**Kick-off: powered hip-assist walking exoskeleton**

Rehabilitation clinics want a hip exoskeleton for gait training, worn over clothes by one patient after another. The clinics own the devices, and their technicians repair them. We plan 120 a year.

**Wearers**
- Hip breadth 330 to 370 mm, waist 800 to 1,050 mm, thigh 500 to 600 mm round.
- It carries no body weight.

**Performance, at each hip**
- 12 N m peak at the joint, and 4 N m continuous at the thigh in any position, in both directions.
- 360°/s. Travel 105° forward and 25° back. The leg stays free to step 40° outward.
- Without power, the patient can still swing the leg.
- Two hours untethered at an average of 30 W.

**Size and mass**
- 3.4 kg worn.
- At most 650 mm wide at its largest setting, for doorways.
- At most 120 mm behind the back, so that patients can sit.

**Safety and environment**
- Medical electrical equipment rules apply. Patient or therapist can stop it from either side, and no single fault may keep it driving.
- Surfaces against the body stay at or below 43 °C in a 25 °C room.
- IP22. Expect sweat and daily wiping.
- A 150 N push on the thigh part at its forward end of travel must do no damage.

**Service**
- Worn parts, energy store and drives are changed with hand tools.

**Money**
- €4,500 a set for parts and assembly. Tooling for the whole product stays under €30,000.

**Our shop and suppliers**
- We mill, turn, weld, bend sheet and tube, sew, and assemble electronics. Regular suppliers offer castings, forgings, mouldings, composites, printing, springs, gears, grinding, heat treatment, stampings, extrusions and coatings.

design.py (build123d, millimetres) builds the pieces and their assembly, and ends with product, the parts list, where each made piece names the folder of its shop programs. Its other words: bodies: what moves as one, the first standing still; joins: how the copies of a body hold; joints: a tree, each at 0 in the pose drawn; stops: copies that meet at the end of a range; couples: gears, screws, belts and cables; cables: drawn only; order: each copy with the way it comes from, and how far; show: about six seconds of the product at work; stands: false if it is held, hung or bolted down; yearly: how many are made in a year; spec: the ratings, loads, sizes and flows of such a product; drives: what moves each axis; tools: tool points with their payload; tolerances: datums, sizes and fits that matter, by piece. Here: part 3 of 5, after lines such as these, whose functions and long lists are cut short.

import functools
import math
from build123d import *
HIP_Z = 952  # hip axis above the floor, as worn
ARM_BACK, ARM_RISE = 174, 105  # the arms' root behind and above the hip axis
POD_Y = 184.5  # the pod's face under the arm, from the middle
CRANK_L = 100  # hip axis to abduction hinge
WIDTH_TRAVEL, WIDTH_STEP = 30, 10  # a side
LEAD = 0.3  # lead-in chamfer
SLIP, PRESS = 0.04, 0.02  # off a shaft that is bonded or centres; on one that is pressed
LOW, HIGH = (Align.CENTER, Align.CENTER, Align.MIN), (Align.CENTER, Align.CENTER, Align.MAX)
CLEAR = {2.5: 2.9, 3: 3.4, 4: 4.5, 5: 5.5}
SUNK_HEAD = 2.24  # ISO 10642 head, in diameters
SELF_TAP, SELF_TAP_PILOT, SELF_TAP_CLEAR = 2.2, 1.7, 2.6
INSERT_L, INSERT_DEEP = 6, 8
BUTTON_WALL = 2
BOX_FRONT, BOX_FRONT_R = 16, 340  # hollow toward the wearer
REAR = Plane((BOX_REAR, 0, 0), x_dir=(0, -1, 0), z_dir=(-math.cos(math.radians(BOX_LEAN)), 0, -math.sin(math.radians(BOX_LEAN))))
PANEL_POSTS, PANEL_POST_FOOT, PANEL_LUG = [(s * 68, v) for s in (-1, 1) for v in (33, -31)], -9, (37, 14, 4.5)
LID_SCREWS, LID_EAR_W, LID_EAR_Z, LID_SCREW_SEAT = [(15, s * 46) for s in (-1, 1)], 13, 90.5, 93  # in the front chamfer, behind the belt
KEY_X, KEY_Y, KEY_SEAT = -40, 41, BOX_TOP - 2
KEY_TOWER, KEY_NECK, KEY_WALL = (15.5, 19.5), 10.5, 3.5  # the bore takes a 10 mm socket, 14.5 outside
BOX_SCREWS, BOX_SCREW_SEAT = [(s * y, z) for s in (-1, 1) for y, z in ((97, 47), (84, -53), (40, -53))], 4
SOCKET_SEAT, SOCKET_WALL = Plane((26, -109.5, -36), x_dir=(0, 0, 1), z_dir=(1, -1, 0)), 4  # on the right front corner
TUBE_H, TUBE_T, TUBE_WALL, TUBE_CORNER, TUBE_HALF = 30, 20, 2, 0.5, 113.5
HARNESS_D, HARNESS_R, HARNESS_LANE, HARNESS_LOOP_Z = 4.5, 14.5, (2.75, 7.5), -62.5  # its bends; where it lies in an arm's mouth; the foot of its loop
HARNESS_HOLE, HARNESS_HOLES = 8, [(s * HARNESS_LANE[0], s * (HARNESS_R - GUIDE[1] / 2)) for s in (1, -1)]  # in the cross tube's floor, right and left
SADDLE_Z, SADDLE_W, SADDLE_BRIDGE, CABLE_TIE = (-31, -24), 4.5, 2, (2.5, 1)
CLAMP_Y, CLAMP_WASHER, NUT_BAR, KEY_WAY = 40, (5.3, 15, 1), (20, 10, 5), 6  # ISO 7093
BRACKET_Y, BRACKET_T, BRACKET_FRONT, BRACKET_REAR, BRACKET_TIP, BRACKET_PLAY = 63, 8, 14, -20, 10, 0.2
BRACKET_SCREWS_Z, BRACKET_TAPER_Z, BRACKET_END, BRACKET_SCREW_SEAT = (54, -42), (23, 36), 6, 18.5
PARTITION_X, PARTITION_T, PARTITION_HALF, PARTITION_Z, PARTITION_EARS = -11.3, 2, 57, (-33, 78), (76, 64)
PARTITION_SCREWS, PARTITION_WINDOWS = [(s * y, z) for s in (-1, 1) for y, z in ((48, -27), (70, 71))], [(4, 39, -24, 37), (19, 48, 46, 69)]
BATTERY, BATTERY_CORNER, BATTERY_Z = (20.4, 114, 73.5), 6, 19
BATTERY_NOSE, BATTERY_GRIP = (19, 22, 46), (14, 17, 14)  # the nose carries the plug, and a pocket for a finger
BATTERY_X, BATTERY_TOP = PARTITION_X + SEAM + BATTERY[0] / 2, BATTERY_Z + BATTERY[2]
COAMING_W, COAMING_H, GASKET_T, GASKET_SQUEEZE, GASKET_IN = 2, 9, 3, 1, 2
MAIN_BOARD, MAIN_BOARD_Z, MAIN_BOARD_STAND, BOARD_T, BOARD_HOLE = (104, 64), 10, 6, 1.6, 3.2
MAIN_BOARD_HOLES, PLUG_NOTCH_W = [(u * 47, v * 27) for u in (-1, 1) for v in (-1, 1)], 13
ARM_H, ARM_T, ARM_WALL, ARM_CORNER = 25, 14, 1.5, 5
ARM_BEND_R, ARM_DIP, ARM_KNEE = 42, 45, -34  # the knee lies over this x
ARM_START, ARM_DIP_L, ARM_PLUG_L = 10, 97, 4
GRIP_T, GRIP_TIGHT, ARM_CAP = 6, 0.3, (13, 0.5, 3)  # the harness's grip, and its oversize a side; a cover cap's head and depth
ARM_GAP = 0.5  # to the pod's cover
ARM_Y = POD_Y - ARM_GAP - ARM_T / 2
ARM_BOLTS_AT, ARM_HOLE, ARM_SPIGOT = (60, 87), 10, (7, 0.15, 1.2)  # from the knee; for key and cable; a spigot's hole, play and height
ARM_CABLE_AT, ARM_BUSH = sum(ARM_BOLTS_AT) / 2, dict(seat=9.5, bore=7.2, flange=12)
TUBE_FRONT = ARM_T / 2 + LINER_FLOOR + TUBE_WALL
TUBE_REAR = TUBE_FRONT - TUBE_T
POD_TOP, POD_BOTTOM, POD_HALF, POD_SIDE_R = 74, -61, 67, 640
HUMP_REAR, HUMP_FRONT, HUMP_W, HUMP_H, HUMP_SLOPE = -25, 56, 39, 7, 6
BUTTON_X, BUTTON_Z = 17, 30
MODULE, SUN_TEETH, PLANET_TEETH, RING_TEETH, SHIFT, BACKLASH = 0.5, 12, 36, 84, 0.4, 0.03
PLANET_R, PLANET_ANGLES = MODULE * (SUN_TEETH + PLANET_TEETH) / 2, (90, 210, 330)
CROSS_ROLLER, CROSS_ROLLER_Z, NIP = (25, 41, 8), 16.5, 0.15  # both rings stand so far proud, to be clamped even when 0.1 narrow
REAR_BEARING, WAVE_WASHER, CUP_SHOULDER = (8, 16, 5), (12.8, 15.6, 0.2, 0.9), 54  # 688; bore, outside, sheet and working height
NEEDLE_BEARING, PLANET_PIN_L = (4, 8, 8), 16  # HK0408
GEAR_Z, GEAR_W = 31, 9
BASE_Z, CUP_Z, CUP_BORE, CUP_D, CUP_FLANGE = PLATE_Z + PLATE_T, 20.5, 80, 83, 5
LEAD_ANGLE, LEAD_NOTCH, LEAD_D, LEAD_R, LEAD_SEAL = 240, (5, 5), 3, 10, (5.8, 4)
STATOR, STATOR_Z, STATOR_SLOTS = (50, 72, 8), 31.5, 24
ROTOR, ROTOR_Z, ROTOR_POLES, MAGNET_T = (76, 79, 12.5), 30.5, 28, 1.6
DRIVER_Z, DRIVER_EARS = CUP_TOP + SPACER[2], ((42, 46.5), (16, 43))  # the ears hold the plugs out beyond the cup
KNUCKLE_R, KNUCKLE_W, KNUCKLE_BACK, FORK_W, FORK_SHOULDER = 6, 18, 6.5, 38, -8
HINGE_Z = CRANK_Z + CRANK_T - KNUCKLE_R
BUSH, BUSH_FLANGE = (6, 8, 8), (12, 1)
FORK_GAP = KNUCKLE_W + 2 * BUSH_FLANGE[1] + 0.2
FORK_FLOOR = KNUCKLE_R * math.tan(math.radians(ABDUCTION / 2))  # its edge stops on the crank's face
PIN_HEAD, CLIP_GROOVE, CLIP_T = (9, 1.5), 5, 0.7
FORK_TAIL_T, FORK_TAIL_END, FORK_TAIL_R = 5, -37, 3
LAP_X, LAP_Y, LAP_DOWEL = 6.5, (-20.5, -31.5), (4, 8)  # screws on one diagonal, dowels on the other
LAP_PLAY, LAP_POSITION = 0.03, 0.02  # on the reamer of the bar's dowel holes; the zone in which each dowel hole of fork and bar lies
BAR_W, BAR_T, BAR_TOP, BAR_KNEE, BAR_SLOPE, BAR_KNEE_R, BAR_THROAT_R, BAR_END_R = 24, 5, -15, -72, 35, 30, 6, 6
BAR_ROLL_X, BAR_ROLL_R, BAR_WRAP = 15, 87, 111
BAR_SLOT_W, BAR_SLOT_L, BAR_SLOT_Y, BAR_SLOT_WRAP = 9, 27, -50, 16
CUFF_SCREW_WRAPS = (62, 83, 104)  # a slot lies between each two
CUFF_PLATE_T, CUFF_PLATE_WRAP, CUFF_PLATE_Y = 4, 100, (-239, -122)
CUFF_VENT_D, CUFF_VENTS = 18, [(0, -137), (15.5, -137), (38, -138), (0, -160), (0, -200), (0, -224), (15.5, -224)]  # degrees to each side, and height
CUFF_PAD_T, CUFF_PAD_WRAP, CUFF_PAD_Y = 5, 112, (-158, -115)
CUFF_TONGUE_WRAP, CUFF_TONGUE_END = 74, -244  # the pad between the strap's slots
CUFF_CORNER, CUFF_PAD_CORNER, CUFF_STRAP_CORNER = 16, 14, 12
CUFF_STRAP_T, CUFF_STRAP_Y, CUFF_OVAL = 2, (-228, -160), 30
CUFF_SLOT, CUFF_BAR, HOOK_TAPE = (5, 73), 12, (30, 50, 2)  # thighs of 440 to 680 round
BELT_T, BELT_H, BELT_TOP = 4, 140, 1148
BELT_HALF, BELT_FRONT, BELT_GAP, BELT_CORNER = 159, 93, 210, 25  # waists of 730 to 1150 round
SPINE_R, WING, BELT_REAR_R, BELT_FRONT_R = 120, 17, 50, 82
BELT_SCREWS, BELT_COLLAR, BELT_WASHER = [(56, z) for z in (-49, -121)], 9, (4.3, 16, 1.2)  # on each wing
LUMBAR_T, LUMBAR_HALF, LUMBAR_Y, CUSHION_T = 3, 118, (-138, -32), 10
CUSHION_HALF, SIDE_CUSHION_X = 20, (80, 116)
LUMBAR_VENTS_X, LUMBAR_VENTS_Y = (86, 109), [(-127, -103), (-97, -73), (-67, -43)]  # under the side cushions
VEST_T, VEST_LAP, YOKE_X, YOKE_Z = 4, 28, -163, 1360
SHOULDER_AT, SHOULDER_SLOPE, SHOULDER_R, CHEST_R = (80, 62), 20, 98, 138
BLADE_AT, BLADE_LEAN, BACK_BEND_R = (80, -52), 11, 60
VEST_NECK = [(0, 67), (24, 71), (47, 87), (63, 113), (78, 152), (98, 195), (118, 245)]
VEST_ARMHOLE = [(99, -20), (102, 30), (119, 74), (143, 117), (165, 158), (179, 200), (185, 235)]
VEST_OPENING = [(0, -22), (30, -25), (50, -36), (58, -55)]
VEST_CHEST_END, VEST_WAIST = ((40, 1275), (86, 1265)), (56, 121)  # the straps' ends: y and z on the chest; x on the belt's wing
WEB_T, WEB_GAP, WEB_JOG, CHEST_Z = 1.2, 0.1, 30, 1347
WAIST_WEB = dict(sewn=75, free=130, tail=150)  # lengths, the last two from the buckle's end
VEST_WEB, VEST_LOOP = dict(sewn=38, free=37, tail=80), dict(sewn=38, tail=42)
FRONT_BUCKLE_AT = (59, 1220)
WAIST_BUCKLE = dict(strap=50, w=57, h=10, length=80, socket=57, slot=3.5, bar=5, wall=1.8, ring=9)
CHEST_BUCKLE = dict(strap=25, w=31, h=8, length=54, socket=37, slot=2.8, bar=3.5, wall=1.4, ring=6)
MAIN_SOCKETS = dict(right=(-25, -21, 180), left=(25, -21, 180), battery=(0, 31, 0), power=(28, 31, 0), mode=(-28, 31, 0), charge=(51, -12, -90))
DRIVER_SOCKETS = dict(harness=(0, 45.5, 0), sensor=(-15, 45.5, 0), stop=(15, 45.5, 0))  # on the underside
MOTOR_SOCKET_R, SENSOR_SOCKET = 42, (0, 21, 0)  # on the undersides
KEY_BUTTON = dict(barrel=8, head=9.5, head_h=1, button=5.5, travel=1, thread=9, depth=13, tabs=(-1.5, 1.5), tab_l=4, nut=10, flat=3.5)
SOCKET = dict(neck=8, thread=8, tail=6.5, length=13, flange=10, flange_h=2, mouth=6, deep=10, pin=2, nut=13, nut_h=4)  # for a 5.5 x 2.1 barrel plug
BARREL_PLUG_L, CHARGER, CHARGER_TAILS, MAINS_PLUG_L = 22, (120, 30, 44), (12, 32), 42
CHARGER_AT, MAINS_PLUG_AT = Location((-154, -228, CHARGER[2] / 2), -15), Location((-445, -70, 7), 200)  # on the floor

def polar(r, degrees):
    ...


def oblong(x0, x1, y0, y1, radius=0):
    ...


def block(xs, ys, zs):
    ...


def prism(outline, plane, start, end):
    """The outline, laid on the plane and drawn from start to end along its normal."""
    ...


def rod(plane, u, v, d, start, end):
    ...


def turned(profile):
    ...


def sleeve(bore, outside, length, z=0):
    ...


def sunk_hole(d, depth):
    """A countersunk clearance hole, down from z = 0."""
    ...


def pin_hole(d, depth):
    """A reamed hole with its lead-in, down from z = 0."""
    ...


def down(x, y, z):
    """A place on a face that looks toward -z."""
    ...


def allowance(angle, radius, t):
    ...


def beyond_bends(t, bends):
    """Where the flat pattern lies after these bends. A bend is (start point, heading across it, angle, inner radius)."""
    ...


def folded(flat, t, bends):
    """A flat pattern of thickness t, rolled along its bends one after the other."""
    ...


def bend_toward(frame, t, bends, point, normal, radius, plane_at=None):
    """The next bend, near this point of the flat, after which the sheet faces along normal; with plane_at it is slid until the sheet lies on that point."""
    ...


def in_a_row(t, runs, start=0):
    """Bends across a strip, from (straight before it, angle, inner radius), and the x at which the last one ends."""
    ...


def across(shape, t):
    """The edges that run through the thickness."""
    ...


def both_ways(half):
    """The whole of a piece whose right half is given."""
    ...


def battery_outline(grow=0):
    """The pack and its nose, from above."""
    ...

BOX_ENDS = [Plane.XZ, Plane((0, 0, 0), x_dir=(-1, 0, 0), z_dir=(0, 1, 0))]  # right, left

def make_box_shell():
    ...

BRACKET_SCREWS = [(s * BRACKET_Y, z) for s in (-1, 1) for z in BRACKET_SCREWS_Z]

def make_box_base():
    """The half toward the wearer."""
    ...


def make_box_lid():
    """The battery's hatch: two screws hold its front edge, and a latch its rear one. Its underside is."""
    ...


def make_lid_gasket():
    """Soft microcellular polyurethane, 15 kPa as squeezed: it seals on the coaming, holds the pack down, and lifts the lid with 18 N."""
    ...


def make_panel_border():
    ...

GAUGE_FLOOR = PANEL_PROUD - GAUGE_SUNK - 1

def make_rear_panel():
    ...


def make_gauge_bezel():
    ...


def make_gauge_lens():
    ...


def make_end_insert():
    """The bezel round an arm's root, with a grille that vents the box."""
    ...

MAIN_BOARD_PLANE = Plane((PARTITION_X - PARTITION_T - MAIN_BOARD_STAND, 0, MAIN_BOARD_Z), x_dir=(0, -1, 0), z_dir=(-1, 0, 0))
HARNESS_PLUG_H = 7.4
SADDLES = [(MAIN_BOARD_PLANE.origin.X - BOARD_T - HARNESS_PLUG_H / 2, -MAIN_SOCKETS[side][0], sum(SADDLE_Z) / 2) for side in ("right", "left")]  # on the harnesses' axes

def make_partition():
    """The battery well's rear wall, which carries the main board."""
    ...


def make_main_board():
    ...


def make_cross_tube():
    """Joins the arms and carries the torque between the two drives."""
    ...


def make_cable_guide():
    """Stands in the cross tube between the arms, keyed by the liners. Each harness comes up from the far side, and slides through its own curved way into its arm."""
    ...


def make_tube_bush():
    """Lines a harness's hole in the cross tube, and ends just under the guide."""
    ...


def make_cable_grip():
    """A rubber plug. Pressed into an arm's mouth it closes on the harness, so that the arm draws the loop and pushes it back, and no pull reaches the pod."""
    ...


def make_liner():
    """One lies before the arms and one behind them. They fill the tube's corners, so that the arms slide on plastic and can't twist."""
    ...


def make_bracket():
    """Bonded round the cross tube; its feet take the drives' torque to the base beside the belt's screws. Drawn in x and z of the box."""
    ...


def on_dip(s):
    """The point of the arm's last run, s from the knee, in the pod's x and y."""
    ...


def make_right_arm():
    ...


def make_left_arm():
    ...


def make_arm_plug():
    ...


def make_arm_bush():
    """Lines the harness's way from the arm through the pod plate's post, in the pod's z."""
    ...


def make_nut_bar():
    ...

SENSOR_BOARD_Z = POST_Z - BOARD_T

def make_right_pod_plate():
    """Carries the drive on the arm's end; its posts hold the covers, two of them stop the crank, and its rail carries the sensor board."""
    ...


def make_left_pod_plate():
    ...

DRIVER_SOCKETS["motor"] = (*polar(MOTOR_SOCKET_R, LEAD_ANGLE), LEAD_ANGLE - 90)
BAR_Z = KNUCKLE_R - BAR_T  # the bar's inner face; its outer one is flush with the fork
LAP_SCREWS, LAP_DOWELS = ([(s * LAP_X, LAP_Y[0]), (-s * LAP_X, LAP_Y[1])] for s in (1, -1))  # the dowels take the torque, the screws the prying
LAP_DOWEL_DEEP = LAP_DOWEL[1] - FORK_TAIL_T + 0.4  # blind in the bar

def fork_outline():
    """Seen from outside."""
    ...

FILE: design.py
def make_fork():
    with BuildPart() as fork:
        with BuildSketch(Plane.YZ):  # seen along the pin
            Circle(KNUCKLE_R)
            add(oblong(BAR_TOP, 0, -KNUCKLE_R, KNUCKLE_R))
            add(oblong(FORK_TAIL_END, BAR_TOP, BAR_Z - FORK_TAIL_T, BAR_Z))
        extrude(amount=FORK_W / 2, both=True)
        extrude(fork_outline(), amount=KNUCKLE_R, both=True, mode=Mode.INTERSECT)
        add(block((-FORK_GAP / 2, FORK_GAP / 2), (-FORK_FLOOR, KNUCKLE_R), (-KNUCKLE_R, KNUCKLE_R)), mode=Mode.SUBTRACT)
        for s in (-1, 1):
            with Locations(Plane((s * FORK_W / 2, 0, 0), z_dir=(s, 0, 0)).location):
                add(pin_hole(BUSH[0], FORK_W / 2), mode=Mode.SUBTRACT)
        with Locations(*[down(x, y, BAR_Z - FORK_TAIL_T) for x, y in LAP_SCREWS]):
            add(sunk_hole(4, FORK_TAIL_T), mode=Mode.SUBTRACT)
        with Locations(*[(x, y, BAR_Z) for x, y in LAP_DOWELS]):
            add(pin_hole(LAP_DOWEL[0] - PRESS, FORK_TAIL_T), mode=Mode.SUBTRACT)
    return fork.part


PIN_D, PIN_GROOVE_Z = BUSH[0] - 0.03, FORK_W + 0.15
PIN_PROFILE = [(0, -PIN_HEAD[1]), (PIN_HEAD[0] / 2, -PIN_HEAD[1], 0.5), (PIN_HEAD[0] / 2, 0), (PIN_D / 2, 0), (PIN_D / 2, PIN_GROOVE_Z), (CLIP_GROOVE / 2, PIN_GROOVE_Z),
               (CLIP_GROOVE / 2, PIN_GROOVE_Z + CLIP_T + 0.1), (PIN_D / 2, PIN_GROOVE_Z + CLIP_T + 0.1), (PIN_D / 2, PIN_GROOVE_Z + 2.5, 0.5), (0, PIN_GROOVE_Z + 2.5)]


def make_hinge_pin():
    with BuildPart() as pin:
        add(turned(PIN_PROFILE))
    return pin.part


BAR_BENDS, BAR_END = in_a_row(BAR_T, [(BAR_ROLL_X, -BAR_WRAP, BAR_ROLL_R)])
CUFF_AXIS = Pos(BAR_ROLL_X, 0, BAR_Z - BAR_ROLL_R)


def on_bar(wrap):
    """The point of the bar's middle line in the flat, so many degrees round the thigh."""
    x = BAR_ROLL_X + allowance(wrap, BAR_ROLL_R, BAR_T)
    return x, BAR_KNEE - x * math.tan(math.radians(BAR_SLOPE))


def round_thigh(wrap, radius, y=0):
    """A place on the cuff, z outward, in the link's coordinates."""
    return CUFF_AXIS * Rot(0, wrap, 0) * Pos(0, y, radius)


def bar_blank():
    rise, slope = BAR_W / 2 / math.cos(math.radians(BAR_SLOPE)), math.tan(math.radians(BAR_SLOPE))
    edge = lambda x, side: (x, BAR_KNEE - x * slope + side * rise)
    with BuildSketch(mode=Mode.PRIVATE) as blank:
        Polygon((-BAR_W / 2, BAR_TOP), edge(-BAR_W / 2, -1), edge(BAR_END, -1), edge(BAR_END, 1), edge(BAR_W / 2, 1), (BAR_W / 2, BAR_TOP), align=None)
        fillet(blank.vertices().sort_by_distance(edge(-BAR_W / 2, -1))[0], BAR_KNEE_R)
        fillet(blank.vertices().sort_by_distance(edge(BAR_W / 2, 1))[0], BAR_THROAT_R)
    return blank.sketch


BAR_SLOT_WRAPS = [BAR_SLOT_WRAP] + [(a + b) / 2 for a, b in zip(CUFF_SCREW_WRAPS, CUFF_SCREW_WRAPS[1:])]


def bar_slots():
    """In the flat: one in the upright leg, one where the bar starts round the thigh, and those between the cuff's screws."""
    places = [((0, BAR_SLOT_Y), 90)] + [(on_bar(wrap), -BAR_SLOPE) for wrap in BAR_SLOT_WRAPS]
    return [Location(at, turn) * SlotOverall(BAR_SLOT_L, BAR_SLOT_W, mode=Mode.PRIVATE) for at, turn in places]


@functools.cache
def rolled_bar():
    """Hangs from the fork, then winds down to the front of the right thigh."""
    with BuildPart(mode=Mode.PRIVATE) as bar:
        add(Pos(0, 0, BAR_Z) * folded(bar_blank(), BAR_T, BAR_BENDS))
        fillet(across(bar, BAR_T).sort_by(Axis.Y)[:2], BAR_END_R)
        with BuildSketch(Plane.XY.offset(BAR_Z)):
            add(bar_slots()[0])
        extrude(amount=BAR_T, mode=Mode.SUBTRACT)
        for wrap in BAR_SLOT_WRAPS:
            for radius in (BAR_ROLL_R - 2, BAR_ROLL_R + BAR_T + 1):  # rolling opens these slots toward the outside
                with BuildSketch(Plane(round_thigh(wrap, radius, on_bar(wrap)[1]))):
                    SlotOverall(BAR_SLOT_L, BAR_SLOT_W, rotation=-BAR_SLOPE)
                    scale(by=(radius / (BAR_ROLL_R + BAR_T / 2), 1, 1))
            loft(ruled=True, mode=Mode.SUBTRACT)
        add([rod(Plane(round_thigh(w, BAR_ROLL_R, on_bar(w)[1])), 0, 0, CLEAR[4], -2, BAR_T + 2) for w in CUFF_SCREW_WRAPS], mode=Mode.SUBTRACT)
    return bar.part


def thigh_bar(rolled):
    """Both hands take the same fork."""
    with BuildPart() as bar:
        add(rolled)
        add([rod(Plane.XY, x, y, 4, BAR_Z, BAR_Z + BAR_T) for x, y in LAP_SCREWS], mode=Mode.SUBTRACT)
        with Locations(*[down(x, y, BAR_Z) for x, y in LAP_DOWELS]):
            add(pin_hole(LAP_DOWEL[0] + LAP_PLAY, LAP_DOWEL_DEEP), mode=Mode.SUBTRACT)
    return bar.part


def make_right_thigh_bar():
    return thigh_bar(rolled_bar())


def make_left_thigh_bar():
    return thigh_bar(rolled_bar().mirror(Plane.YZ))


CUFF_PLATE_R = BAR_ROLL_R - CUFF_PLATE_T
CUFF_PAD_R = CUFF_PLATE_R - CUFF_PAD_T


def curved_plate(t, radius, half_wrap, ys, corner):
    """A rectangle with round corners, rolled evenly to both sides of x = 0."""
    bends, end = in_a_row(t, [(0, -half_wrap, radius)])
    half = folded(oblong(0, end, *ys), t, bends)
    return both_ways(half.fillet(corner, across(half, t).sort_by(Axis.X)[-2:]))


def cuff_screws():
    """Degrees from the front of the thigh, and height; the plate has the holes of both hands."""
    return [(s * (w - 90), on_bar(w)[1]) for s in (-1, 1) for w in CUFF_SCREW_WRAPS]


def cuff_vents():
    return sorted({(s * wrap, y) for s in (-1, 1) for wrap, y in CUFF_VENTS})


def on_cuff(length):
    """The degrees of so much of the cuff plate's flat."""
    return length / allowance(1, CUFF_PLATE_R, CUFF_PLATE_T)


CUFF_SLOT_WRAP, CUFF_SLOT_Y = CUFF_PLATE_WRAP / 2 - on_cuff(CUFF_BAR + CUFF_SLOT[0] / 2), sum(CUFF_STRAP_Y) / 2


def cuff_slot():
    return oblong(-CUFF_SLOT[0] / 2, CUFF_SLOT[0] / 2, -CUFF_SLOT[1] / 2, CUFF_SLOT[1] / 2, CUFF_SLOT[0] / 2)


def make_cuff_plate():
    radial = lambda wrap, y: Plane(Pos(0, y, -CUFF_PLATE_R) * Rot(0, wrap, 0))
    with BuildPart() as plate:
        add(curved_plate(CUFF_PLATE_T, CUFF_PLATE_R, CUFF_PLATE_WRAP / 2, CUFF_PLATE_Y, CUFF_CORNER))
        add([rod(radial(wrap, y), 0, 0, CLEAR[4], CUFF_PLATE_R - 2, BAR_ROLL_R + 2) for wrap, y in cuff_screws()], mode=Mode.SUBTRACT)
        add([rod(radial(wrap, y), 0, 0, CUFF_VENT_D, CUFF_PLATE_R - 2, BAR_ROLL_R + 2) for wrap, y in cuff_vents()], mode=Mode.SUBTRACT)
        add([prism(cuff_slot(), radial(s * CUFF_SLOT_WRAP, CUFF_SLOT_Y), CUFF_PLATE_R - 2, BAR_ROLL_R + 2) for s in (-1, 1)], mode=Mode.SUBTRACT)  # for the strap
    return plate.part


CUFF_PAD_PARTS = [(CUFF_PAD_WRAP / 2, CUFF_PAD_Y), (CUFF_TONGUE_WRAP / 2, (CUFF_TONGUE_END, CUFF_PAD_Y[1] - 5))]


def make_cuff_pad():
    with BuildPart() as pad:
        add([curved_plate(CUFF_PAD_T, CUFF_PAD_R, wrap, ys, CUFF_PAD_CORNER) for wrap, ys in CUFF_PAD_PARTS])
    return pad.part


CUFF_STRAP_R = CUFF_PLATE_R + CUFF_PLATE_T / 2 - 2 * CUFF_STRAP_T  # its turn is centred in the plate
CUFF_STRAP_WRAP = 90 - CUFF_PLATE_WRAP / 2 + on_cuff(CUFF_BAR - CUFF_STRAP_T)  # from the side to that turn
CUFF_TAIL_IN = (2 * CUFF_STRAP_T - HOOK_TAPE[2]) / (1 - math.cos(math.radians(CUFF_STRAP_WRAP)))  # a tighter arc brings the tail down on its hook tape
CUFF_STRAP_BENDS, CUFF_TAIL_START = in_a_row(CUFF_STRAP_T, [(0, -90, CUFF_STRAP_R), (CUFF_OVAL, -CUFF_STRAP_WRAP, CUFF_STRAP_R), (CUFF_STRAP_T, 180, CUFF_STRAP_T),
                                                            (CUFF_STRAP_T, CUFF_STRAP_WRAP, CUFF_STRAP_R + 3 * CUFF_STRAP_T - CUFF_TAIL_IN)])
CUFF_HOOK_X = CUFF_TAIL_START + CUFF_TAIL_IN * math.sin(math.radians(CUFF_STRAP_WRAP)) + CUFF_OVAL / 2
CUFF_STRAP_END = CUFF_HOOK_X + HOOK_TAPE[0] / 2 + 4


def cuff_strap_blank():
    with BuildSketch(mode=Mode.PRIVATE) as blank:
        add(oblong(0, CUFF_STRAP_END, *CUFF_STRAP_Y))
        fillet(blank.vertices().group_by(Axis.X)[-1], CUFF_STRAP_CORNER)
    return blank.sketch


def make_cuff_strap():
    """From the back of the thigh round to the plate. Each end passes a slot, is pulled back, and closes on the strap's loop face."""
    with BuildPart() as strap:
        add(both_ways(folded(cuff_strap_blank(), CUFF_STRAP_T, CUFF_STRAP_BENDS)))
    return strap.part


# ================================================================ belt and vest
def mirror_place(place, about):
    """Where a piece that is symmetric about its own YZ plane lies on the other side."""
    p, flip = Plane(place), lambda v: v - about.z_dir * (2 * v.dot(about.z_dir))
    return Plane(flip(p.origin), x_dir=-flip(p.x_dir), z_dir=flip(p.z_dir)).location


SPINE_X = BOX_FRONT + BELT_T - ARM_BACK
SPINE = Plane((SPINE_X, 0, BELT_TOP), x_dir=(0, -1, 0), z_dir=(-1, 0, 0)).location  # on the belt's inner face
SPINE_BENDS, WING_START = in_a_row(BELT_T, [(0, -WING, SPINE_R)])
WING_FRAME = SPINE * beyond_bends(BELT_T, SPINE_BENDS)
WING_SIN, WING_COS = math.sin(math.radians(WING)), math.cos(math.radians(WING))
WING_L = (BELT_HALF - BELT_T - SPINE_R * WING_SIN - BELT_REAR_R * (1 - WING_SIN)) / WING_COS
FLANK_L = BELT_FRONT - BELT_T - SPINE_X - SPINE_R * (1 - WING_COS) - WING_L * WING_SIN - BELT_REAR_R * WING_COS - BELT_FRONT_R
BELLY_HALF = BELT_HALF - BELT_T - BELT_FRONT_R  # between the two front bends
BELT_SHORT = math.degrees((BELT_GAP / 2 - BELLY_HALF) / BELT_FRONT_R)  # the belt ends so far before the front bend does
BELT_BENDS, BELT_END = in_a_row(BELT_T, [(0, -WING, SPINE_R), (WING_L, WING - 90, BELT_REAR_R), (FLANK_L, BELT_SHORT - 90, BELT_FRONT_R)])


def belt_holes(screw_hole):
    """In the belt's flat: for its screws, and for a key to the clamp screw."""
    start, end = (WING_START + (y - SPINE_R * WING_SIN) / WING_COS for y in (CLAMP_Y, CLAMP_Y + WIDTH_TRAVEL))
    level = HIP_Z + ARM_RISE - BELT_TOP
    with BuildSketch(mode=Mode.PRIVATE) as holes:
        with Locations(*BELT_SCREWS):
            Circle(screw_hole / 2)
        add(oblong(start - 4, end + 4, level - KEY_WAY / 2, level + KEY_WAY / 2, KEY_WAY))
    return holes.sketch


def belt_blank():
    """The right half, with square ends."""
    return oblong(0, BELT_END, -BELT_H, 0) - belt_holes(BELT_COLLAR + 0.5)


def make_belt():
    with BuildPart() as belt:
        half = folded(belt_blank(), BELT_T, BELT_BENDS)
        add(both_ways(half.fillet(BELT_CORNER, across(half, BELT_T).sort_by(Axis.Z)[:2])))
    return belt.part


LUMBAR_R = SPINE_R - LUMBAR_T
LUMBAR_BENDS, LUMBAR_WING = in_a_row(LUMBAR_T, [(0, -WING, LUMBAR_R)])


def lumbar_blank():
    with BuildSketch(mode=Mode.PRIVATE) as blank:
        add(oblong(0, LUMBAR_HALF, *LUMBAR_Y))
        fillet(blank.vertices().group_by(Axis.X)[-1], 14)
        add(Pos(LUMBAR_WING - WING_START, 0) * belt_holes(CLEAR[4]), mode=Mode.SUBTRACT)
        add([oblong(*LUMBAR_VENTS_X, *ys, 5) for ys in LUMBAR_VENTS_Y], mode=Mode.SUBTRACT)
    return blank.sketch


def make_lumbar_plate():
    """Holds the belt on the box's collars."""
    with BuildPart() as plate:
        add(both_ways(folded(lumbar_blank(), LUMBAR_T, LUMBAR_BENDS)))
    return plate.part


CUSHION_R, CUSHION_Y, CUSHION_CORNER = LUMBAR_R - CUSHION_T, (LUMBAR_Y[0] + 6, LUMBAR_Y[1] - 6), 12
CUSHION_WRAP = math.degrees(CUSHION_HALF / (CUSHION_R + CUSHION_T / 2))


def make_spine_cushion():
    with BuildPart() as cushion:
        add(curved_plate(CUSHION_T, CUSHION_R, CUSHION_WRAP, CUSHION_Y, CUSHION_CORNER))
    return cushion.part


def make_side_cushion():
    half = (SIDE_CUSHION_X[1] - SIDE_CUSHION_X[0]) / 2
    with BuildPart() as cushion:
        extrude(oblong(-half, half, CUSHION_Y[0] + 4, CUSHION_Y[1] - 4, CUSHION_CORNER), amount=CUSHION_T)
    return cushion.part


YOKE = Plane((YOKE_X + VEST_T, 0, YOKE_Z), x_dir=(0, -1, 0), z_dir=(-1, 0, 0)).location  # on the vest's inner face
SHOULDER_BENDS = [bend_toward(YOKE, VEST_T, [], SHOULDER_AT, (0, *polar(1, 90 + SHOULDER_SLOPE)), SHOULDER_R)]
SHOULDER_BENDS += [bend_toward(YOKE, VEST_T, SHOULDER_BENDS, VEST_NECK[-1], (1, 0, 0), CHEST_R, Vector(BELT_FRONT - VEST_T, 0, 0))]
WAIST_BENDS = [bend_toward(YOKE, VEST_T, [], BLADE_AT, Plane(WING_FRAME * Rot(BLADE_LEAN, 0, 0)).z_dir, BACK_BEND_R)]
WAIST_BENDS += [bend_toward(YOKE, VEST_T, WAIST_BENDS, (BLADE_AT[0], BELT_TOP - YOKE_Z), Plane(WING_FRAME).z_dir, BACK_BEND_R,
                            (WING_FRAME * Pos(0, 0, -VEST_T)).position)]


def vest_blank():
    """The right half: yoke, shoulder strap and the strap down to the belt."""
    def in_flat(bends, point):
        return tuple(Plane(YOKE * beyond_bends(VEST_T, bends)).to_local_coords(point))[:2]

    chest = lambda y, z: in_flat(SHOULDER_BENDS, Vector(BELT_FRONT - VEST_T, -y, z))
    waist = lambda x, y: in_flat(WAIST_BENDS, (WING_FRAME * Pos(x, y, -VEST_T)).position)
    (inner_y, inner_z), (outer_y, outer_z) = VEST_CHEST_END
    with BuildSketch(mode=Mode.PRIVATE) as blank:
        with BuildLine():
            neck = Spline(*VEST_NECK, chest(inner_y + 14, inner_z + 110), chest(inner_y, inner_z))
            armhole = Spline(waist(VEST_WAIST[1], -VEST_LAP), waist(VEST_WAIST[1], 4), waist(VEST_WAIST[1] - 12, 70), *VEST_ARMHOLE, chest(outer_y + 22, outer_z + 110),
                             chest(outer_y, outer_z))
            opening = Spline(*VEST_OPENING, waist(VEST_WAIST[0] + 2, 70), waist(VEST_WAIST[0], -VEST_LAP))
            RadiusArc(neck @ 1, armhole @ 1, 32)
            Line(armhole @ 0, opening @ 1)
            Line(opening @ 0, neck @ 0)
        make_face()
    return blank.sketch


def make_vest():
    blank = vest_blank()
    with BuildPart() as vest:
        upper, lower = (folded(blank & oblong(-500, 500, *ys), VEST_T, bends) for ys, bends in (((0, 900), SHOULDER_BENDS), ((-900, 0), WAIST_BENDS)))
        add(both_ways(upper + lower))
    return vest.part


LADDER_RISE = 2 * WEB_T + WEB_GAP


def ladder(size):
    """From a buckle's end to where the webbing turns up, and to the buckle's body."""
    return 2 * size["bar"] + size["slot"] + 0.1 - WEB_T, 2 * (size["bar"] + size["slot"])


def threaded(size, before, standing, tail, after=()):
    """The bends and the length of a webbing, and its place in the buckle. It runs under both bars, up, over the inner one, and down to be pinched under the outer one.
    before and after are the runs outside the buckle; standing and tail are the straights next to its end, which is the origin."""
    turn, over = ladder(size)[0], size["bar"] + 0.2 - 2 * WEB_T
    runs = [*before, (standing + turn, 90, WEB_T), (LADDER_RISE, 90, WEB_T), (over, 90, WEB_T), (WEB_T, -90, WEB_T)]
    out = turn - over - 3 * WEB_T  # from the last of these bends to the buckle's end
    bends, end = in_a_row(WEB_T, runs + [(straight + out * (k == 0), angle, radius) for k, (straight, angle, radius) in enumerate(after)])
    return bends, end + tail + out * (not after), Pos(turn - bends[len(before)][0][0], 0) * beyond_bends(WEB_T, bends[:len(before)]).inverse()


def waist_threading():
    """Sewn on the belt's flank; standing part and tail both follow its front bend."""
    radius, belly = BELT_FRONT_R + BELT_T, BELLY_HALF - WAIST_BUCKLE["length"] / 2
    on_flank, tail_r = WAIST_WEB["sewn"] + WAIST_WEB["free"] - belly - allowance(90, radius, WEB_T), radius + WEB_T + WEB_GAP
    return threaded(WAIST_BUCKLE, [(on_flank, -90, radius)], belly, 2 * WEB_T, [(belly, (WAIST_WEB["tail"] - belly) / allowance(1, tail_r, WEB_T), tail_r)])


def loop_threading():
    """Sewn in a loop round the waist webbing, on which it slides as the belt is set."""
    step, radius, span = WEB_T + 1.5 * WEB_GAP, WEB_T + 2 * WEB_GAP, WAIST_BUCKLE["strap"] + 1
    sin, cos = math.sin(math.radians(WEB_JOG)), math.cos(math.radians(WEB_JOG))
    slope = (step - 3 * WEB_T * (1 - cos)) / sin
    jog = lambda straight, way: [(straight, way * WEB_JOG, WEB_T), (slope, -way * WEB_JOG, WEB_T)]
    standing = FRONT_BUCKLE_AT[1] - CHEST_BUCKLE["length"] / 2 - (BELT_TOP - BELT_H / 2 + span / 2) - 3 * WEB_T * sin - slope * cos
    return threaded(CHEST_BUCKLE, [*jog(VEST_LOOP["sewn"], -1), (span, 180, radius), *jog(span, 1)], standing, VEST_LOOP["tail"])


WAIST_THREADING, LOOP_THREADING = waist_threading(), loop_threading()
VEST_THREADING = threaded(CHEST_BUCKLE, [], VEST_WEB["sewn"] + VEST_WEB["free"], VEST_WEB["tail"])


def webbing(size, threading):
    bends, length, _ = threading
    with BuildPart() as web:
        add(folded(oblong(0, length, -size["strap"] / 2, size["strap"] / 2), WEB_T, bends))
    return web.part


def make_waist_webbing():
    return webbing(WAIST_BUCKLE, WAIST_THREADING)


def make_vest_webbing():
    return webbing(CHEST_BUCKLE, VEST_THREADING)


def make_vest_loop():
    return webbing(CHEST_BUCKLE, LOOP_THREADING)


# ================================================================ bought parts
HEX_KEY = {"button": {3: 2, 4: 2.5, 5: 3}, "sunk": {2.5: 1.5, 3: 2, 4: 2.5}}


def make_screw(kind, d, length):
    """ISO 7380 (button) or ISO 10642 (sunk). Those in metal go in with thread locker."""
    high = {"button": 0.55 * d, "sunk": 0}[kind]
    head = {"button": [(d / 2, 0), (0.95 * d, 0), (0.95 * d, 0.08 * d), (0.8 * d, 0.3 * d), (0.45 * d, high)],
            "sunk": [(d / 2, (1 - SUNK_HEAD) * d / 2), (SUNK_HEAD * d / 2, 0)]}[kind]
    with BuildPart() as screw:
        add(turned([(0, -length), (d / 2, -length, 0.12 * d), *head, (0, high)]))
        with BuildSketch(Plane.XY.offset(high)):
            RegularPolygon(HEX_KEY[kind][d] / 2, 6, major_radius=False)
        extrude(amount=-0.42 * d, mode=Mode.SUBTRACT)
    return screw.part


def make_tapping_screw(length):
    with BuildPart() as screw:
        add(turned([(0, -length), (0.2, -length), (SELF_TAP / 2, 1.76 - length), (SELF_TAP / 2, 0), (2.1, 0), (2.1, 1.8, 0.7), (0, 1.8)]))
        with Locations(Location((0, 0, 1.8)), Location((0, 0, 1.8), 90)):
            Box(2.2, 0.5, 1, align=HIGH, mode=Mode.SUBTRACT)
    return screw.part


def make_ring(bore, outside, length, z=0):
    """Inserts, shims and spacers."""
    with BuildPart() as ring:
        add(sleeve(bore, outside, length, z))
    return ring.part


def make_pin(d, length):
    """Dowels and disc magnets."""
    with BuildPart() as pin:
        add(turned([(0, 0), (d / 2, 0, 0.25), (d / 2, length, 0.25), (0, length)]))
    return pin.part


def make_spring_pin(d, length):
    """ISO 8752, as fitted; its slot lies in the line of the load."""
    with BuildPart() as pin:
        add(turned([(0.3 * d, 0), (d / 2, 0, 0.1 * d), (d / 2, length, 0.1 * d), (0.3 * d, length)]))
        add(block((-0.06 * d, 0.06 * d), (-d, 0), (0, length)), mode=Mode.SUBTRACT)
    return pin.part


def make_wave_washer():
    """Preloads the rotor's two bearings with 20 N; free height 1.9."""
    bore, outside, t, high = WAVE_WASHER
    rim = lambda d: Edge.make_spline([(*polar(d / 2, a), (high - t) * (1 + polar(1, 3 * a)[0]) / 2) for a in range(0, 360, 10)], periodic=True)
    with BuildPart() as washer:
        extrude(Face.make_surface_from_curves(rim(bore), rim(outside)), amount=t, dir=(0, 0, 1))
    return washer.part


def make_cable_tie():
    """Drawn tight round the harness, which lies on the z axis, and the saddle's bridge; its tail is cut off."""
    (w, t), r = CABLE_TIE, HARNESS_D / 2
    with BuildPart() as tie:
        for grow, mode in ((t, Mode.ADD), (0, Mode.SUBTRACT)):
            with BuildSketch() as loop:
                add(oblong(-r - grow, r + SADDLE_BRIDGE + grow, -SADDLE_W / 2 - grow, SADDLE_W / 2 + grow))
                fillet(loop.vertices().group_by(Axis.X)[0], r + grow - 0.1)
            extrude(amount=w / 2, both=True, mode=mode)
        add(block((-1, 4), (SADDLE_W / 2 + 0.5, SADDLE_W / 2 + 4.1), (-2.35, 2.35)))  # its head
    return tie.part


def make_cover_cap():
    """Its head lies on z = 0."""
    (head, high, deep), r = ARM_CAP, ARM_HOLE / 2 + 0.05
    with BuildPart() as cap:
        add(turned([(0, high), (head / 2, high, 0.3), (head / 2, 0), (r, 0), (r, -deep, 0.4), (r - 1, -deep), (r - 1, -0.5), (0, -0.5)]))
    return cap.part


def make_ball_bearing_ring(size, outer):
    bore, outside, width = size
    seam = bore + 0.32 * (outside - bore)
    with BuildPart() as ring:
        add(turned([(seam / 2 + 0.05, 0), (outside / 2, 0, LEAD), (outside / 2, width, LEAD),
                    (seam / 2 + 0.05, width)] if outer else [(bore / 2, 0, 0.25), (seam / 2, 0), (seam / 2, width), (bore / 2, width, 0.25)]))
    return ring.part


def make_cross_roller_ring(outer):
    (bore, outside, width), p, h = CROSS_ROLLER, 16.35, 2.12  # the rollers' circle and half their diagonal
    c = width / 2
    with BuildPart() as ring:
        if outer:
            add(turned([(p + 0.25, 0), (outside / 2, 0, 0.4), (outside / 2, width, 0.4), (p + 0.25, width), (p + 0.25, c + h), (p + 0.25 + h, c), (p + 0.25, c - h)]))
            add([sleeve(2 * p - 0.45, 2 * p + 1, 0.8, z) for z in (0.2, width - 1)])  # its two lip seals
        else:  # the rollers are drawn as one ridge
            add(turned([(bore / 2, 0, 0.4), (p - 0.25, 0), (p - 0.25, c - h), (p, c - h), (p + h, c), (p, c + h), (p - 0.25, c + h), (p - 0.25, width),
                        (bore / 2, width, 0.4)]))
    return ring.part


def make_needle_cup():
    bore, outside, width = NEEDLE_BEARING
    with BuildPart() as cup:
        Cylinder(outside / 2, width)
        fillet(cup.edges().filter_by(GeomType.CIRCLE), 0.4)
        Cylinder(outside / 2 - 0.5, width - 1, mode=Mode.SUBTRACT)
        Cylinder(bore / 2 + 0.3, width, mode=Mode.SUBTRACT)
    return cup.part


def make_needles():
    middle, room = NEEDLE_BEARING[0] / 2 + 0.75, NEEDLE_BEARING[2] - 1
    with BuildPart() as needles:
        Cylinder(middle + 0.375, room - 0.2)  # the cage
        Cylinder(middle - 0.3, room, mode=Mode.SUBTRACT)
        with PolarLocations(middle, 8):
            Cylinder(0.74, room - 1.2)
    return needles.part


def make_stator():
    bore, outside, stack = STATOR
    with BuildPart() as stator:
        add(sleeve(bore, outside, stack))
        with PolarLocations(outside / 2 - 4, STATOR_SLOTS, 180 / STATOR_SLOTS):
            Box(9, 1.2, stack, align=LOW, mode=Mode.SUBTRACT)
        with BuildSketch(Plane.YZ.offset(bore / 2 + 2.7), mode=Mode.PRIVATE) as coil:
            with Locations((0, stack / 2)):
                RectangleRounded(6, stack + 5, 2)
        with PolarLocations(0, STATOR_SLOTS):
            add(Solid.extrude(coil.sketch.face(), (6.5, 0, 0)))
    return stator.part


def make_rotor_ring():
    bore, outside, length = ROTOR
    with BuildPart() as rotor:
        add(sleeve(bore, outside, length))
        with BuildSketch(Plane.XY.offset(0.5)):
            with PolarLocations(bore / 2, ROTOR_POLES):
                Rectangle(2 * MAGNET_T, 6.5)
            Circle(bore / 2 + 0.5, mode=Mode.INTERSECT)
        extrude(amount=STATOR[2] + 1)
    return rotor.part


def make_bush():
    (bore, outside, length), (flange, t) = BUSH, BUSH_FLANGE
    with BuildPart() as bush:
        add(turned([(bore / 2, t - length), (outside / 2, t - length, LEAD), (outside / 2, 0), (flange / 2, 0), (flange / 2, t), (bore / 2, t, LEAD)]))
    return bush.part


def make_clip():
    with BuildPart() as clip:
        with BuildSketch():
            Circle(5.5)
            Circle(CLIP_GROOVE / 2, mode=Mode.SUBTRACT)
            Polygon((0, -2.05), (3, -2.05), (7, -3.6), (7, 3.6), (3, 2.05), (0, 2.05), align=None, mode=Mode.SUBTRACT)
        extrude(amount=CLIP_T)
    return clip.part


CUFF_GRIP = BAR_T + CUFF_PLATE_T + 0.1  # from a cuff screw's head, which lies flat in the round plate, to its nut


def make_battery():
    """Six cells side by side in a hard case, with their protection board. The plug floats in the nose, and meets the main board's socket as the pack goes home."""
    (t, _, h), (nose, _, nose_h), (grip_l, grip_w, grip_deep) = BATTERY, BATTERY_NOSE, BATTERY_GRIP
    rear, (w, _, thick, reach) = BATTERY_X - t / 2, BATTERY_PLUG[:4]
    plug_x, mouth_z = MAIN_BOARD_PLANE.origin.X - BOARD_T - thick / 2, MAIN_BOARD_Z + MAIN_SOCKETS["battery"][1]
    with BuildPart() as pack:
        add(prism(battery_outline(), Plane.XY, BATTERY_Z, BATTERY_TOP))
        add(block((rear - nose - 1, rear), (-100, 100), (BATTERY_Z, BATTERY_TOP - nose_h)), mode=Mode.SUBTRACT)
        chamfer(pack.faces().sort_by(Axis.Z)[0].edges(), 1.5)
        add(block((plug_x - thick / 2 + 0.7, plug_x + thick / 2 - 0.7), (0.7 - w / 2, w / 2 - 0.7), (mouth_z - reach, BATTERY_TOP - nose_h)))
        x = rear - nose / 2
        add(prism(oblong(x - grip_l / 2, x + grip_l / 2, -grip_w / 2, grip_w / 2, 2), Plane.XY, BATTERY_TOP - grip_deep, BATTERY_TOP - 2), mode=Mode.SUBTRACT)
        add(prism(oblong(x - grip_l / 2, x + grip_l / 2 - 3, -grip_w / 2, grip_w / 2, 2), Plane.XY, BATTERY_TOP - 2, BATTERY_TOP), mode=Mode.SUBTRACT)
    return pack.part


def make_hook_tape():
    with BuildPart() as tape:
        with BuildSketch():
            RectangleRounded(*HOOK_TAPE[:2], 4)
        extrude(amount=HOOK_TAPE[2])
    return tape.part

def make_button_body(size):
    """The sealing ring under its head is drawn as one with it."""
    floor = size["head_h"] - 2.6 - size["travel"]
    with BuildPart() as body:
        add(turned([(0, -size["depth"]), (size["barrel"] / 2 - 1, -size["depth"]), (size["barrel"] / 2 - 1, -size["thread"]), (size["barrel"] / 2, -size["thread"]),
                    (size["barrel"] / 2, 0), (size["head"] / 2, 0),
                    (size["head"] / 2, size["head_h"], 0.4 * size["head_h"]), (size["button"] / 2 + 0.1, size["head_h"]), (size["button"] / 2 + 0.1, floor), (0, floor)]))
        if "flat" in size:
            add(block((size["flat"], size["barrel"]), (-size["barrel"], size["barrel"]), (-size["depth"], 0)), mode=Mode.SUBTRACT)
        with Locations(*[(x, 0, -size["depth"]) for x in size["tabs"]]):
            Box(0.5, 2.2, size["tab_l"], align=HIGH)
    return body.part


def make_button_cap(size):
    with BuildPart() as cap:
        add(turned([(0, size["head_h"] - 2.5), (size["button"] / 2, size["head_h"] - 2.5), (size["button"] / 2, size["head_h"] + 0.3, 0.25), (0, size["head_h"] + 0.3)]))
    return cap.part


def make_panel_nut(flats, bore, panel=BUTTON_WALL, high=3):
    with BuildPart() as nut:
        with BuildSketch(Plane.XY.offset(-panel)):
            RegularPolygon(flats / 2, 6, major_radius=False)
            Circle(bore / 2 + 0.04, mode=Mode.SUBTRACT)
        extrude(amount=-high)
    return nut.part


def make_charge_socket():
    neck, thread_l, tail, length, flange, flange_h, mouth, deep, pin = list(SOCKET.values())[:9]
    with BuildPart() as body:
        add(turned([(0, -length), (tail / 2, -length), (tail / 2, -thread_l), (neck / 2, -thread_l), (neck / 2, 0), (flange / 2, 0), (flange / 2, flange_h),
                    (0, flange_h)]))
        add(sleeve(pin, mouth, deep - 0.5, flange_h - deep + 0.5), mode=Mode.SUBTRACT)
    return body.part


def make_barrel_plug():
    """5.5 x 2.1, in the socket's coordinates."""
    face, tip = SOCKET["flange_h"], SOCKET["flange_h"] - SOCKET["deep"] + 1
    with BuildPart() as plug:
        add(turned([(SOCKET["pin"] / 2, tip), (2.75, tip, LEAD), (2.75, face), (4.5, face, 0.5), (4.5, 0.6 * BARREL_PLUG_L), (2.5, BARREL_PLUG_L), (0, BARREL_PLUG_L),
                    (0, face + 1), (SOCKET["pin"] / 2, face + 1)]))
    return plug.part


def make_charger():
    with BuildPart() as charger:
        Box(*CHARGER)
        fillet(charger.edges(), 3)
        for s, tail, d in zip((1, -1), CHARGER_TAILS, (9, 16)):  # the lead's sleeve, and the mains cord's coupler
            with Locations(Plane((s * CHARGER[0] / 2, 0, 0), z_dir=(s, 0, 0)).location):
                Cone(d / 2, 3, tail, align=LOW)
    return charger.part


def make_mains_plug():
    """CEE 7/16; the cord enters at the origin."""
    with BuildPart() as plug:
        with BuildSketch():
            Polygon((0, -4), (20, -17.5), (MAINS_PLUG_L, -17.5), (MAINS_PLUG_L, 17.5), (20, 17.5), (0, 4), align=None)
        extrude(amount=7, both=True)
        fillet(plug.edges(), 2)
        add([rod(Plane.YZ, s * 9.5, 0, 4, MAINS_PLUG_L, MAINS_PLUG_L + 19) for s in (-1, 1)])
    return plug.part


# Side-entry sockets, each drawn with its keyed plug in it: width, depth, height, how far the plug stands out, and the height over its latch
HARNESS_PLUG, MOTOR_PLUG, SIGNAL_PLUG = (12.6, 9.9, HARNESS_PLUG_H, 7, 10.3), (12.6, 9.9, 4.4, 7, 7), (8.2, 4, 4.2, 2.5, 4.8)
STOP_PLUG = (5.75, *SIGNAL_PLUG[1:])  # JST GH, 2-way: the stop button's lead can't change places with the sensor's 4-way one
BATTERY_PLUG = (10, 9, 5.2, 5.5)  # XT30; the pack's plug goes so far in


def make_connector(size):
    """Its mouth is at the origin, on the board; the plug points along y."""
    w, depth, h, plug, latch = size
    with BuildPart() as connector:
        add(block((-w / 2, w / 2), (-depth, 0), (0, h)))
        add(block((1.3 - w / 2, w / 2 - 1.3), (0, plug), (0.4, h - 0.5)))
        add(block((-1.5, 1.5), (-0.3 * depth, plug * 0.9), (h - 0.5, latch)))
    return connector.part


def make_battery_connector():
    w, depth, h, plug = BATTERY_PLUG
    with BuildPart() as connector:
        add(block((-w / 2, w / 2), (-depth, 0), (0, h)))
        add(block((0.7 - w / 2, w / 2 - 0.7), (-plug - 0.5, 0), (0.7, h - 0.7)), mode=Mode.SUBTRACT)
    return connector.part


def ladder_bars(size, end):
    """The window at a buckle's end, and the two bars across it. The end is a plane whose x points into the buckle."""
    half, bar, slot = size["strap"] / 2 + 0.5, size["bar"], size["slot"]
    return (prism(oblong(-1, ladder(size)[1], -half, half), end, -1, size["h"] + 1),
            [end * Rot(90, 0, 0) * prism(oblong(x, x + bar, low, high, 1.1), Plane.XY, -half - 0.5, half + 0.5)
             for x, low, high in ((0, 2 * (WEB_T + WEB_GAP), 0.72 * size["h"]), (bar + slot, WEB_T + 1, 3 * WEB_T + LADDER_RISE - WEB_GAP))])


def make_buckle_socket(size):
    strap, w, h, _, socket, slot, bar, wall, ring = size.values()
    deep, (window, bars) = socket - ladder(size)[1] - 2, ladder_bars(size, Plane((-socket, 0, 0)))
    with BuildPart() as body:
        with BuildSketch():
            with Locations((-socket / 2, 0)):
                RectangleRounded(socket, w, 0.05 * w)
            with Locations(*[(-ring - 0.45 * (deep - ring), s * w * 0.62) for s in (-1, 1)]):  # bays where fingers reach the prongs
                Ellipse(0.42 * (deep - ring), 0.27 * w, mode=Mode.SUBTRACT)
        extrude(amount=h)
        with BuildSketch(Plane.XZ):
            Polygon((0, 0), (0, h), (-deep, h), (-socket, 0.78 * h), (-socket, 0.2 * h), (-deep, 0), align=None)
        extrude(amount=w, both=True, mode=Mode.INTERSECT)
        add(block((-deep, 0), (-0.42 * w, 0.42 * w), (wall, h - wall)), mode=Mode.SUBTRACT)
        add(block((-ring - 0.86 * (deep - ring), -ring), (-w, w), (wall, h - wall)), mode=Mode.SUBTRACT)
        add(window, mode=Mode.SUBTRACT)
        add(bars)
    return body.part


def make_buckle_plug(size):
    strap, w, h, length, socket, slot, bar, wall, ring = size.values()
    tip, base, arm, thick = socket - ladder(size)[1] - 3, length - socket, 0.42 * w - 0.2, 0.09 * w
    window, bars = ladder_bars(size, Plane((base, 0, 0), x_dir=(-1, 0, 0), z_dir=(0, 0, 1)))
    with BuildPart() as plug:
        with BuildSketch(Plane.XY.offset(wall + 0.2)):
            Polygon((1, arm - thick), (1, arm), (-ring - 0.2, arm), (-ring - 0.2, w / 2), (-0.5 * (ring + tip), 0.47 * w), (-tip, 0.24 * w), (-tip, 0.17 * w),
                    (-0.5 * (ring + tip), arm - thick), align=None)
            mirror(about=Plane.XZ)
            add(oblong(1 - 0.84 * tip, 1, -0.06 * w, 0.06 * w))
        extrude(amount=h - 2 * wall - 0.4)
        with BuildSketch(Plane.XZ):
            Polygon((0.1, 0), (0.2 * base, 0), (base, 0.2 * h), (base, 0.78 * h), (0.2 * base, h), (0.1, h), align=None)
        extrude(amount=w / 2, both=True)
        add(window, mode=Mode.SUBTRACT)
        add(bars)
    return plug.part


# ================================================================ where things lie
RIGHT, LEFT = 0, 1
SIDES = {RIGHT: "right", LEFT: "left"}
BOX = Pos(-ARM_BACK, 0, HIP_Z + ARM_RISE)
PODS = [Plane((0, -POD_Y, HIP_Z), x_dir=(1, 0, 0), z_dir=(0, -1, 0)).location, Plane((0, POD_Y, HIP_Z), x_dir=(-1, 0, 0), z_dir=(0, 1, 0)).location]
LINK = Pos(0, -CRANK_L, HINGE_Z)


def facing(point, way, x_dir=None):
    return Plane(point, x_dir=x_dir, z_dir=way).location


def alike(*places):
    """In both pods, the same way round: the drives are one unit."""
    return [pod * place for pod in PODS for place in places]


def handed(*places):
    """In both pods, mirrored."""
    return [PODS[RIGHT] * place for place in places] + [PODS[LEFT] * mirror_place(place, Plane.YZ) for place in places]


def level(z):
    return Pos(0, 0, z)


def round_axis(r, angles, z):
    return [Rot(0, 0, a) * Pos(r, 0, z) for a in angles]


def buckled(place, size):
    """The place of a buckle that is centred here, and those of its socket's and its plug's end."""
    return place * Pos(size["socket"] - size["length"] / 2, 0), [place * Rot(0, 0, a) * Pos(-size["length"] / 2, 0) for a in (0, 180)]


def on_front(y, z, turn=0):
    return facing((BELT_FRONT, y, z), (1, 0, 0), (0, 1, 0)) * Rot(0, 0, turn)


WAIST_BUCKLING = buckled(on_front(0, BELT_TOP - BELT_H / 2), WAIST_BUCKLE)
CHEST_BUCKLING = [buckled(place, CHEST_BUCKLE) for place in (on_front(0, CHEST_Z), *[on_front(s * FRONT_BUCKLE_AT[0], FRONT_BUCKLE_AT[1], 90) for s in (-1, 1)])]
VEST_WEBBINGS = [end * VEST_THREADING[2] for end in (*CHEST_BUCKLING[0][1], *[ends[1] for _, ends in CHEST_BUCKLING[1:]])]
VEST_LOOPS = [ends[0] * LOOP_THREADING[2] for _, ends in CHEST_BUCKLING[1:]]
PLANETS = [place * Rot(0, 0, 180 / PLANET_TEETH) for place in round_axis(PLANET_R, PLANET_ANGLES, GEAR_Z + GEAR_W / 2)]
KEYS = [BOX * Pos(KEY_X, y, KEY_SEAT) for y in (-KEY_Y, KEY_Y)]
STOP_BUTTONS = handed(facing((BUTTON_X, POD_TOP + HUMP_H, BUTTON_Z), (0, 1, 0), (1, 0, 0)))
CHARGE_SOCKET = BOX * SOCKET_SEAT.location
CUFF_SCREWS = handed(*[LINK * round_thigh(w, BAR_ROLL_R + BAR_T - CUFF_GRIP, on_bar(w)[1]) * down(0, 0, 0) for w in CUFF_SCREW_WRAPS])  # their nuts lie on the bar
CUFF_FRONT = lambda radius: LINK * round_thigh(90, radius)
CUFF_STRAPS = handed(LINK * round_thigh(-90, CUFF_STRAP_R + CUFF_OVAL))
HOOK = beyond_bends(CUFF_STRAP_T, CUFF_STRAP_BENDS) * Pos(CUFF_HOOK_X, CUFF_SLOT_Y, CUFF_STRAP_T)
CLAMPS = [BOX * facing((TUBE_FRONT, s * CLAMP_Y, 0), (1, 0, 0)) for s in (-1, 1)]
LEAD_AT = Rot(0, 0, LEAD_ANGLE) * Pos(CUP_D / 2, 0, CUP_Z + LEAD_NOTCH[1] / 2)
SIDE_CUSHION = WING_FRAME * Pos(sum(SIDE_CUSHION_X) / 2 + WING_START - LUMBAR_WING, 0, -LUMBAR_T - CUSHION_T)

MAIN_BOARD_AT = BOX * MAIN_BOARD_PLANE.location
ON_MAIN = {name: MAIN_BOARD_AT * Location((x, y, BOARD_T), turn) for name, (x, y, turn) in MAIN_SOCKETS.items()}
ON_DRIVER = {name: Location((x, y, DRIVER_Z), turn) * Rot(0, 180, 0) for name, (x, y, turn) in DRIVER_SOCKETS.items()}
ON_SENSOR = Pos(*SENSOR_SOCKET[:2], SENSOR_BOARD_Z) * Rot(0, 180, 0)


def copies(piece, places):
    return [place * piece for place in places]


if __name__ == "__main__":
    insert_m3, tapping_screw, signal_connector = make_ring(3, 4, INSERT_L, -INSERT_L), make_tapping_screw(9.5), make_connector(SIGNAL_PLUG)
    assembly = Compound(children=[
        BOX * make_box_base(),  # Box base-1
        BOX * make_box_shell(),  # Box shell-1
        BOX * make_box_lid(),  # Box lid-1
        BOX * level(BATTERY_TOP - GASKET_SQUEEZE) * make_lid_gasket(),  # Lid gasket-1
        *copies(insert_m3, [BOX * Pos(x, y, LID_EAR_Z) for x, y in LID_SCREWS]),  # Lid insert
        *copies(make_screw("button", 3, 8), [BOX * Pos(x, y, LID_SCREW_SEAT) for x, y in LID_SCREWS]),  # Lid screw
        BOX * make_rear_panel(),  # Rear panel-1
        BOX * make_panel_border(),  # Panel border-1
        BOX * REAR.offset(GAUGE_FLOOR).location * make_gauge_bezel(),  # Gauge bezel-1
        BOX * REAR.offset(GAUGE_FLOOR).location * make_gauge_lens(),  # Gauge lens-1
        *copies(tapping_screw, [BOX * REAR.location * down(u, v, PANEL_POST_FOOT - PANEL_LUG[2]) for u, v in PANEL_POSTS]),  # Rear panel screw
        *copies(make_end_insert(), [BOX * end.location for end in BOX_ENDS]),  # End insert
        *copies(insert_m3, [BOX * facing((0, y, z), (1, 0, 0)) for y, z in BOX_SCREWS]),  # Box insert
        *copies(make_screw("button", 3, 10), [BOX * facing((BOX_SCREW_SEAT, y, z), (1, 0, 0)) for y, z in BOX_SCREWS]),  # Box screw
        KEYS[0] * make_button_body(KEY_BUTTON),  # Power key body-1
        KEYS[0] * make_button_cap(KEY_BUTTON),  # Power key cap-1
        KEYS[0] * make_panel_nut(KEY_BUTTON["nut"], KEY_BUTTON["barrel"], KEY_WALL),  # Power key nut-1
        KEYS[1] * make_button_body(KEY_BUTTON),  # Key body-1
        KEYS[1] * make_button_cap(KEY_BUTTON),  # Key cap-1
        KEYS[1] * make_panel_nut(KEY_BUTTON["nut"], KEY_BUTTON["barrel"], KEY_WALL),  # Key nut-1
        CHARGE_SOCKET * make_charge_socket(),  # Charge socket-1
        CHARGE_SOCKET * make_panel_nut(SOCKET["nut"], SOCKET["neck"], SOCKET_WALL, SOCKET["nut_h"]),  # Charge socket nut-1
        CHARGE_SOCKET * make_barrel_plug(),  # Barrel plug-1
        CHARGER_AT * make_charger(),  # Charger-1
        MAINS_PLUG_AT * make_mains_plug(),  # Mains plug-1
        BOX * make_cross_tube(),  # Cross tube-1
        *copies(make_liner(), [BOX * facing((x, 0, 0), (s, 0, 0), (0, 1, 0)) for x, s in ((TUBE_FRONT - TUBE_WALL, -1), (TUBE_REAR + TUBE_WALL, 1))]),  # Liner
        BOX * make_cable_guide(),  # Cable guide-1
        *copies(make_tube_bush(), [BOX * Pos(x, y, -TUBE_H / 2) for x, y in HARNESS_HOLES]),  # Tube bush
        *copies(make_bracket(), [BOX * Plane.XZ.offset(s * BRACKET_Y - BRACKET_T / 2).location for s in (1, -1)]),  # Bracket
        *copies(make_screw("button", 4, 12), [BOX * facing((BRACKET_SCREW_SEAT, y, z), (1, 0, 0)) for y, z in BRACKET_SCREWS]),  # Bracket screw
        BOX * make_battery(),  # Battery-1
        BOX * make_partition(),  # Partition-1
        *copies(insert_m3, [BOX * facing((PARTITION_X, y, z), (-1, 0, 0)) for y, z in PARTITION_SCREWS]),  # Partition insert
        *copies(make_screw("button", 3, 8), [BOX * facing((PARTITION_X - PARTITION_T, y, z), (-1, 0, 0)) for y, z in PARTITION_SCREWS]),  # Partition screw
        *copies(make_cable_tie(), [BOX * Pos(*saddle) for saddle in SADDLES]),  # Cable tie
        MAIN_BOARD_AT * make_main_board(),  # Main board-1
        *copies(insert_m3, [MAIN_BOARD_AT * Pos(u, v) for u, v in MAIN_BOARD_HOLES]),  # Board insert
        *copies(make_screw("button", 3, 6), [MAIN_BOARD_AT * Pos(u, v, BOARD_T) for u, v in MAIN_BOARD_HOLES]),  # Main board screw
        ON_MAIN["battery"] * make_battery_connector(),  # Battery connector-1
        *copies(make_connector(HARNESS_PLUG), [*alike(ON_DRIVER["harness"]), ON_MAIN["right"], ON_MAIN["left"]]),  # Harness connector
        *copies(signal_connector, [*alike(ON_DRIVER["sensor"], ON_SENSOR), ON_MAIN["power"], ON_MAIN["mode"], ON_MAIN["charge"]]),  # Signal connector
        BOX * make_right_arm(),  # Right arm-1
        BOX * make_left_arm(),  # Left arm-1
        *copies(make_nut_bar(), [BOX * facing((ARM_T / 2 - ARM_WALL, s * CLAMP_Y, 0), (1, 0, 0), (0, 1, 0)) for s in (-1, 1)]),  # Nut bar
        *copies(make_cable_grip(), [BOX * Rot(0, 0, turn) * Plane.XZ.offset(ARM_START).location for turn in (0, 180)]),  # Cable grip
        *copies(make_ring(*CLAMP_WASHER), CLAMPS),  # Clamp washer
        *copies(make_screw("button", 5, 10), [place * level(CLAMP_WASHER[2]) for place in CLAMPS]),  # Clamp screw
        *copies(make_arm_plug(), handed(facing((*on_dip(ARM_DIP_L), ARM_Y - POD_Y), (*polar(1, -ARM_DIP), 0), (*polar(1, 90 - ARM_DIP), 0)))),  # Arm plug
        *copies(make_screw("button", 5, 10), handed(*[down(*on_dip(s), -ARM_GAP - ARM_WALL) for s in ARM_BOLTS_AT])),  # Arm screw
        *copies(make_cover_cap(), handed(*[down(*on_dip(s), -ARM_GAP - ARM_T) for s in ARM_BOLTS_AT])),  # Cover cap
        *copies(make_arm_bush(), handed(Pos(*on_dip(ARM_CABLE_AT)))),  # Arm bush
        PODS[RIGHT] * make_right_pod_plate(),  # Right pod plate-1
        PODS[LEFT] * make_left_pod_plate(),  # Left pod plate-1
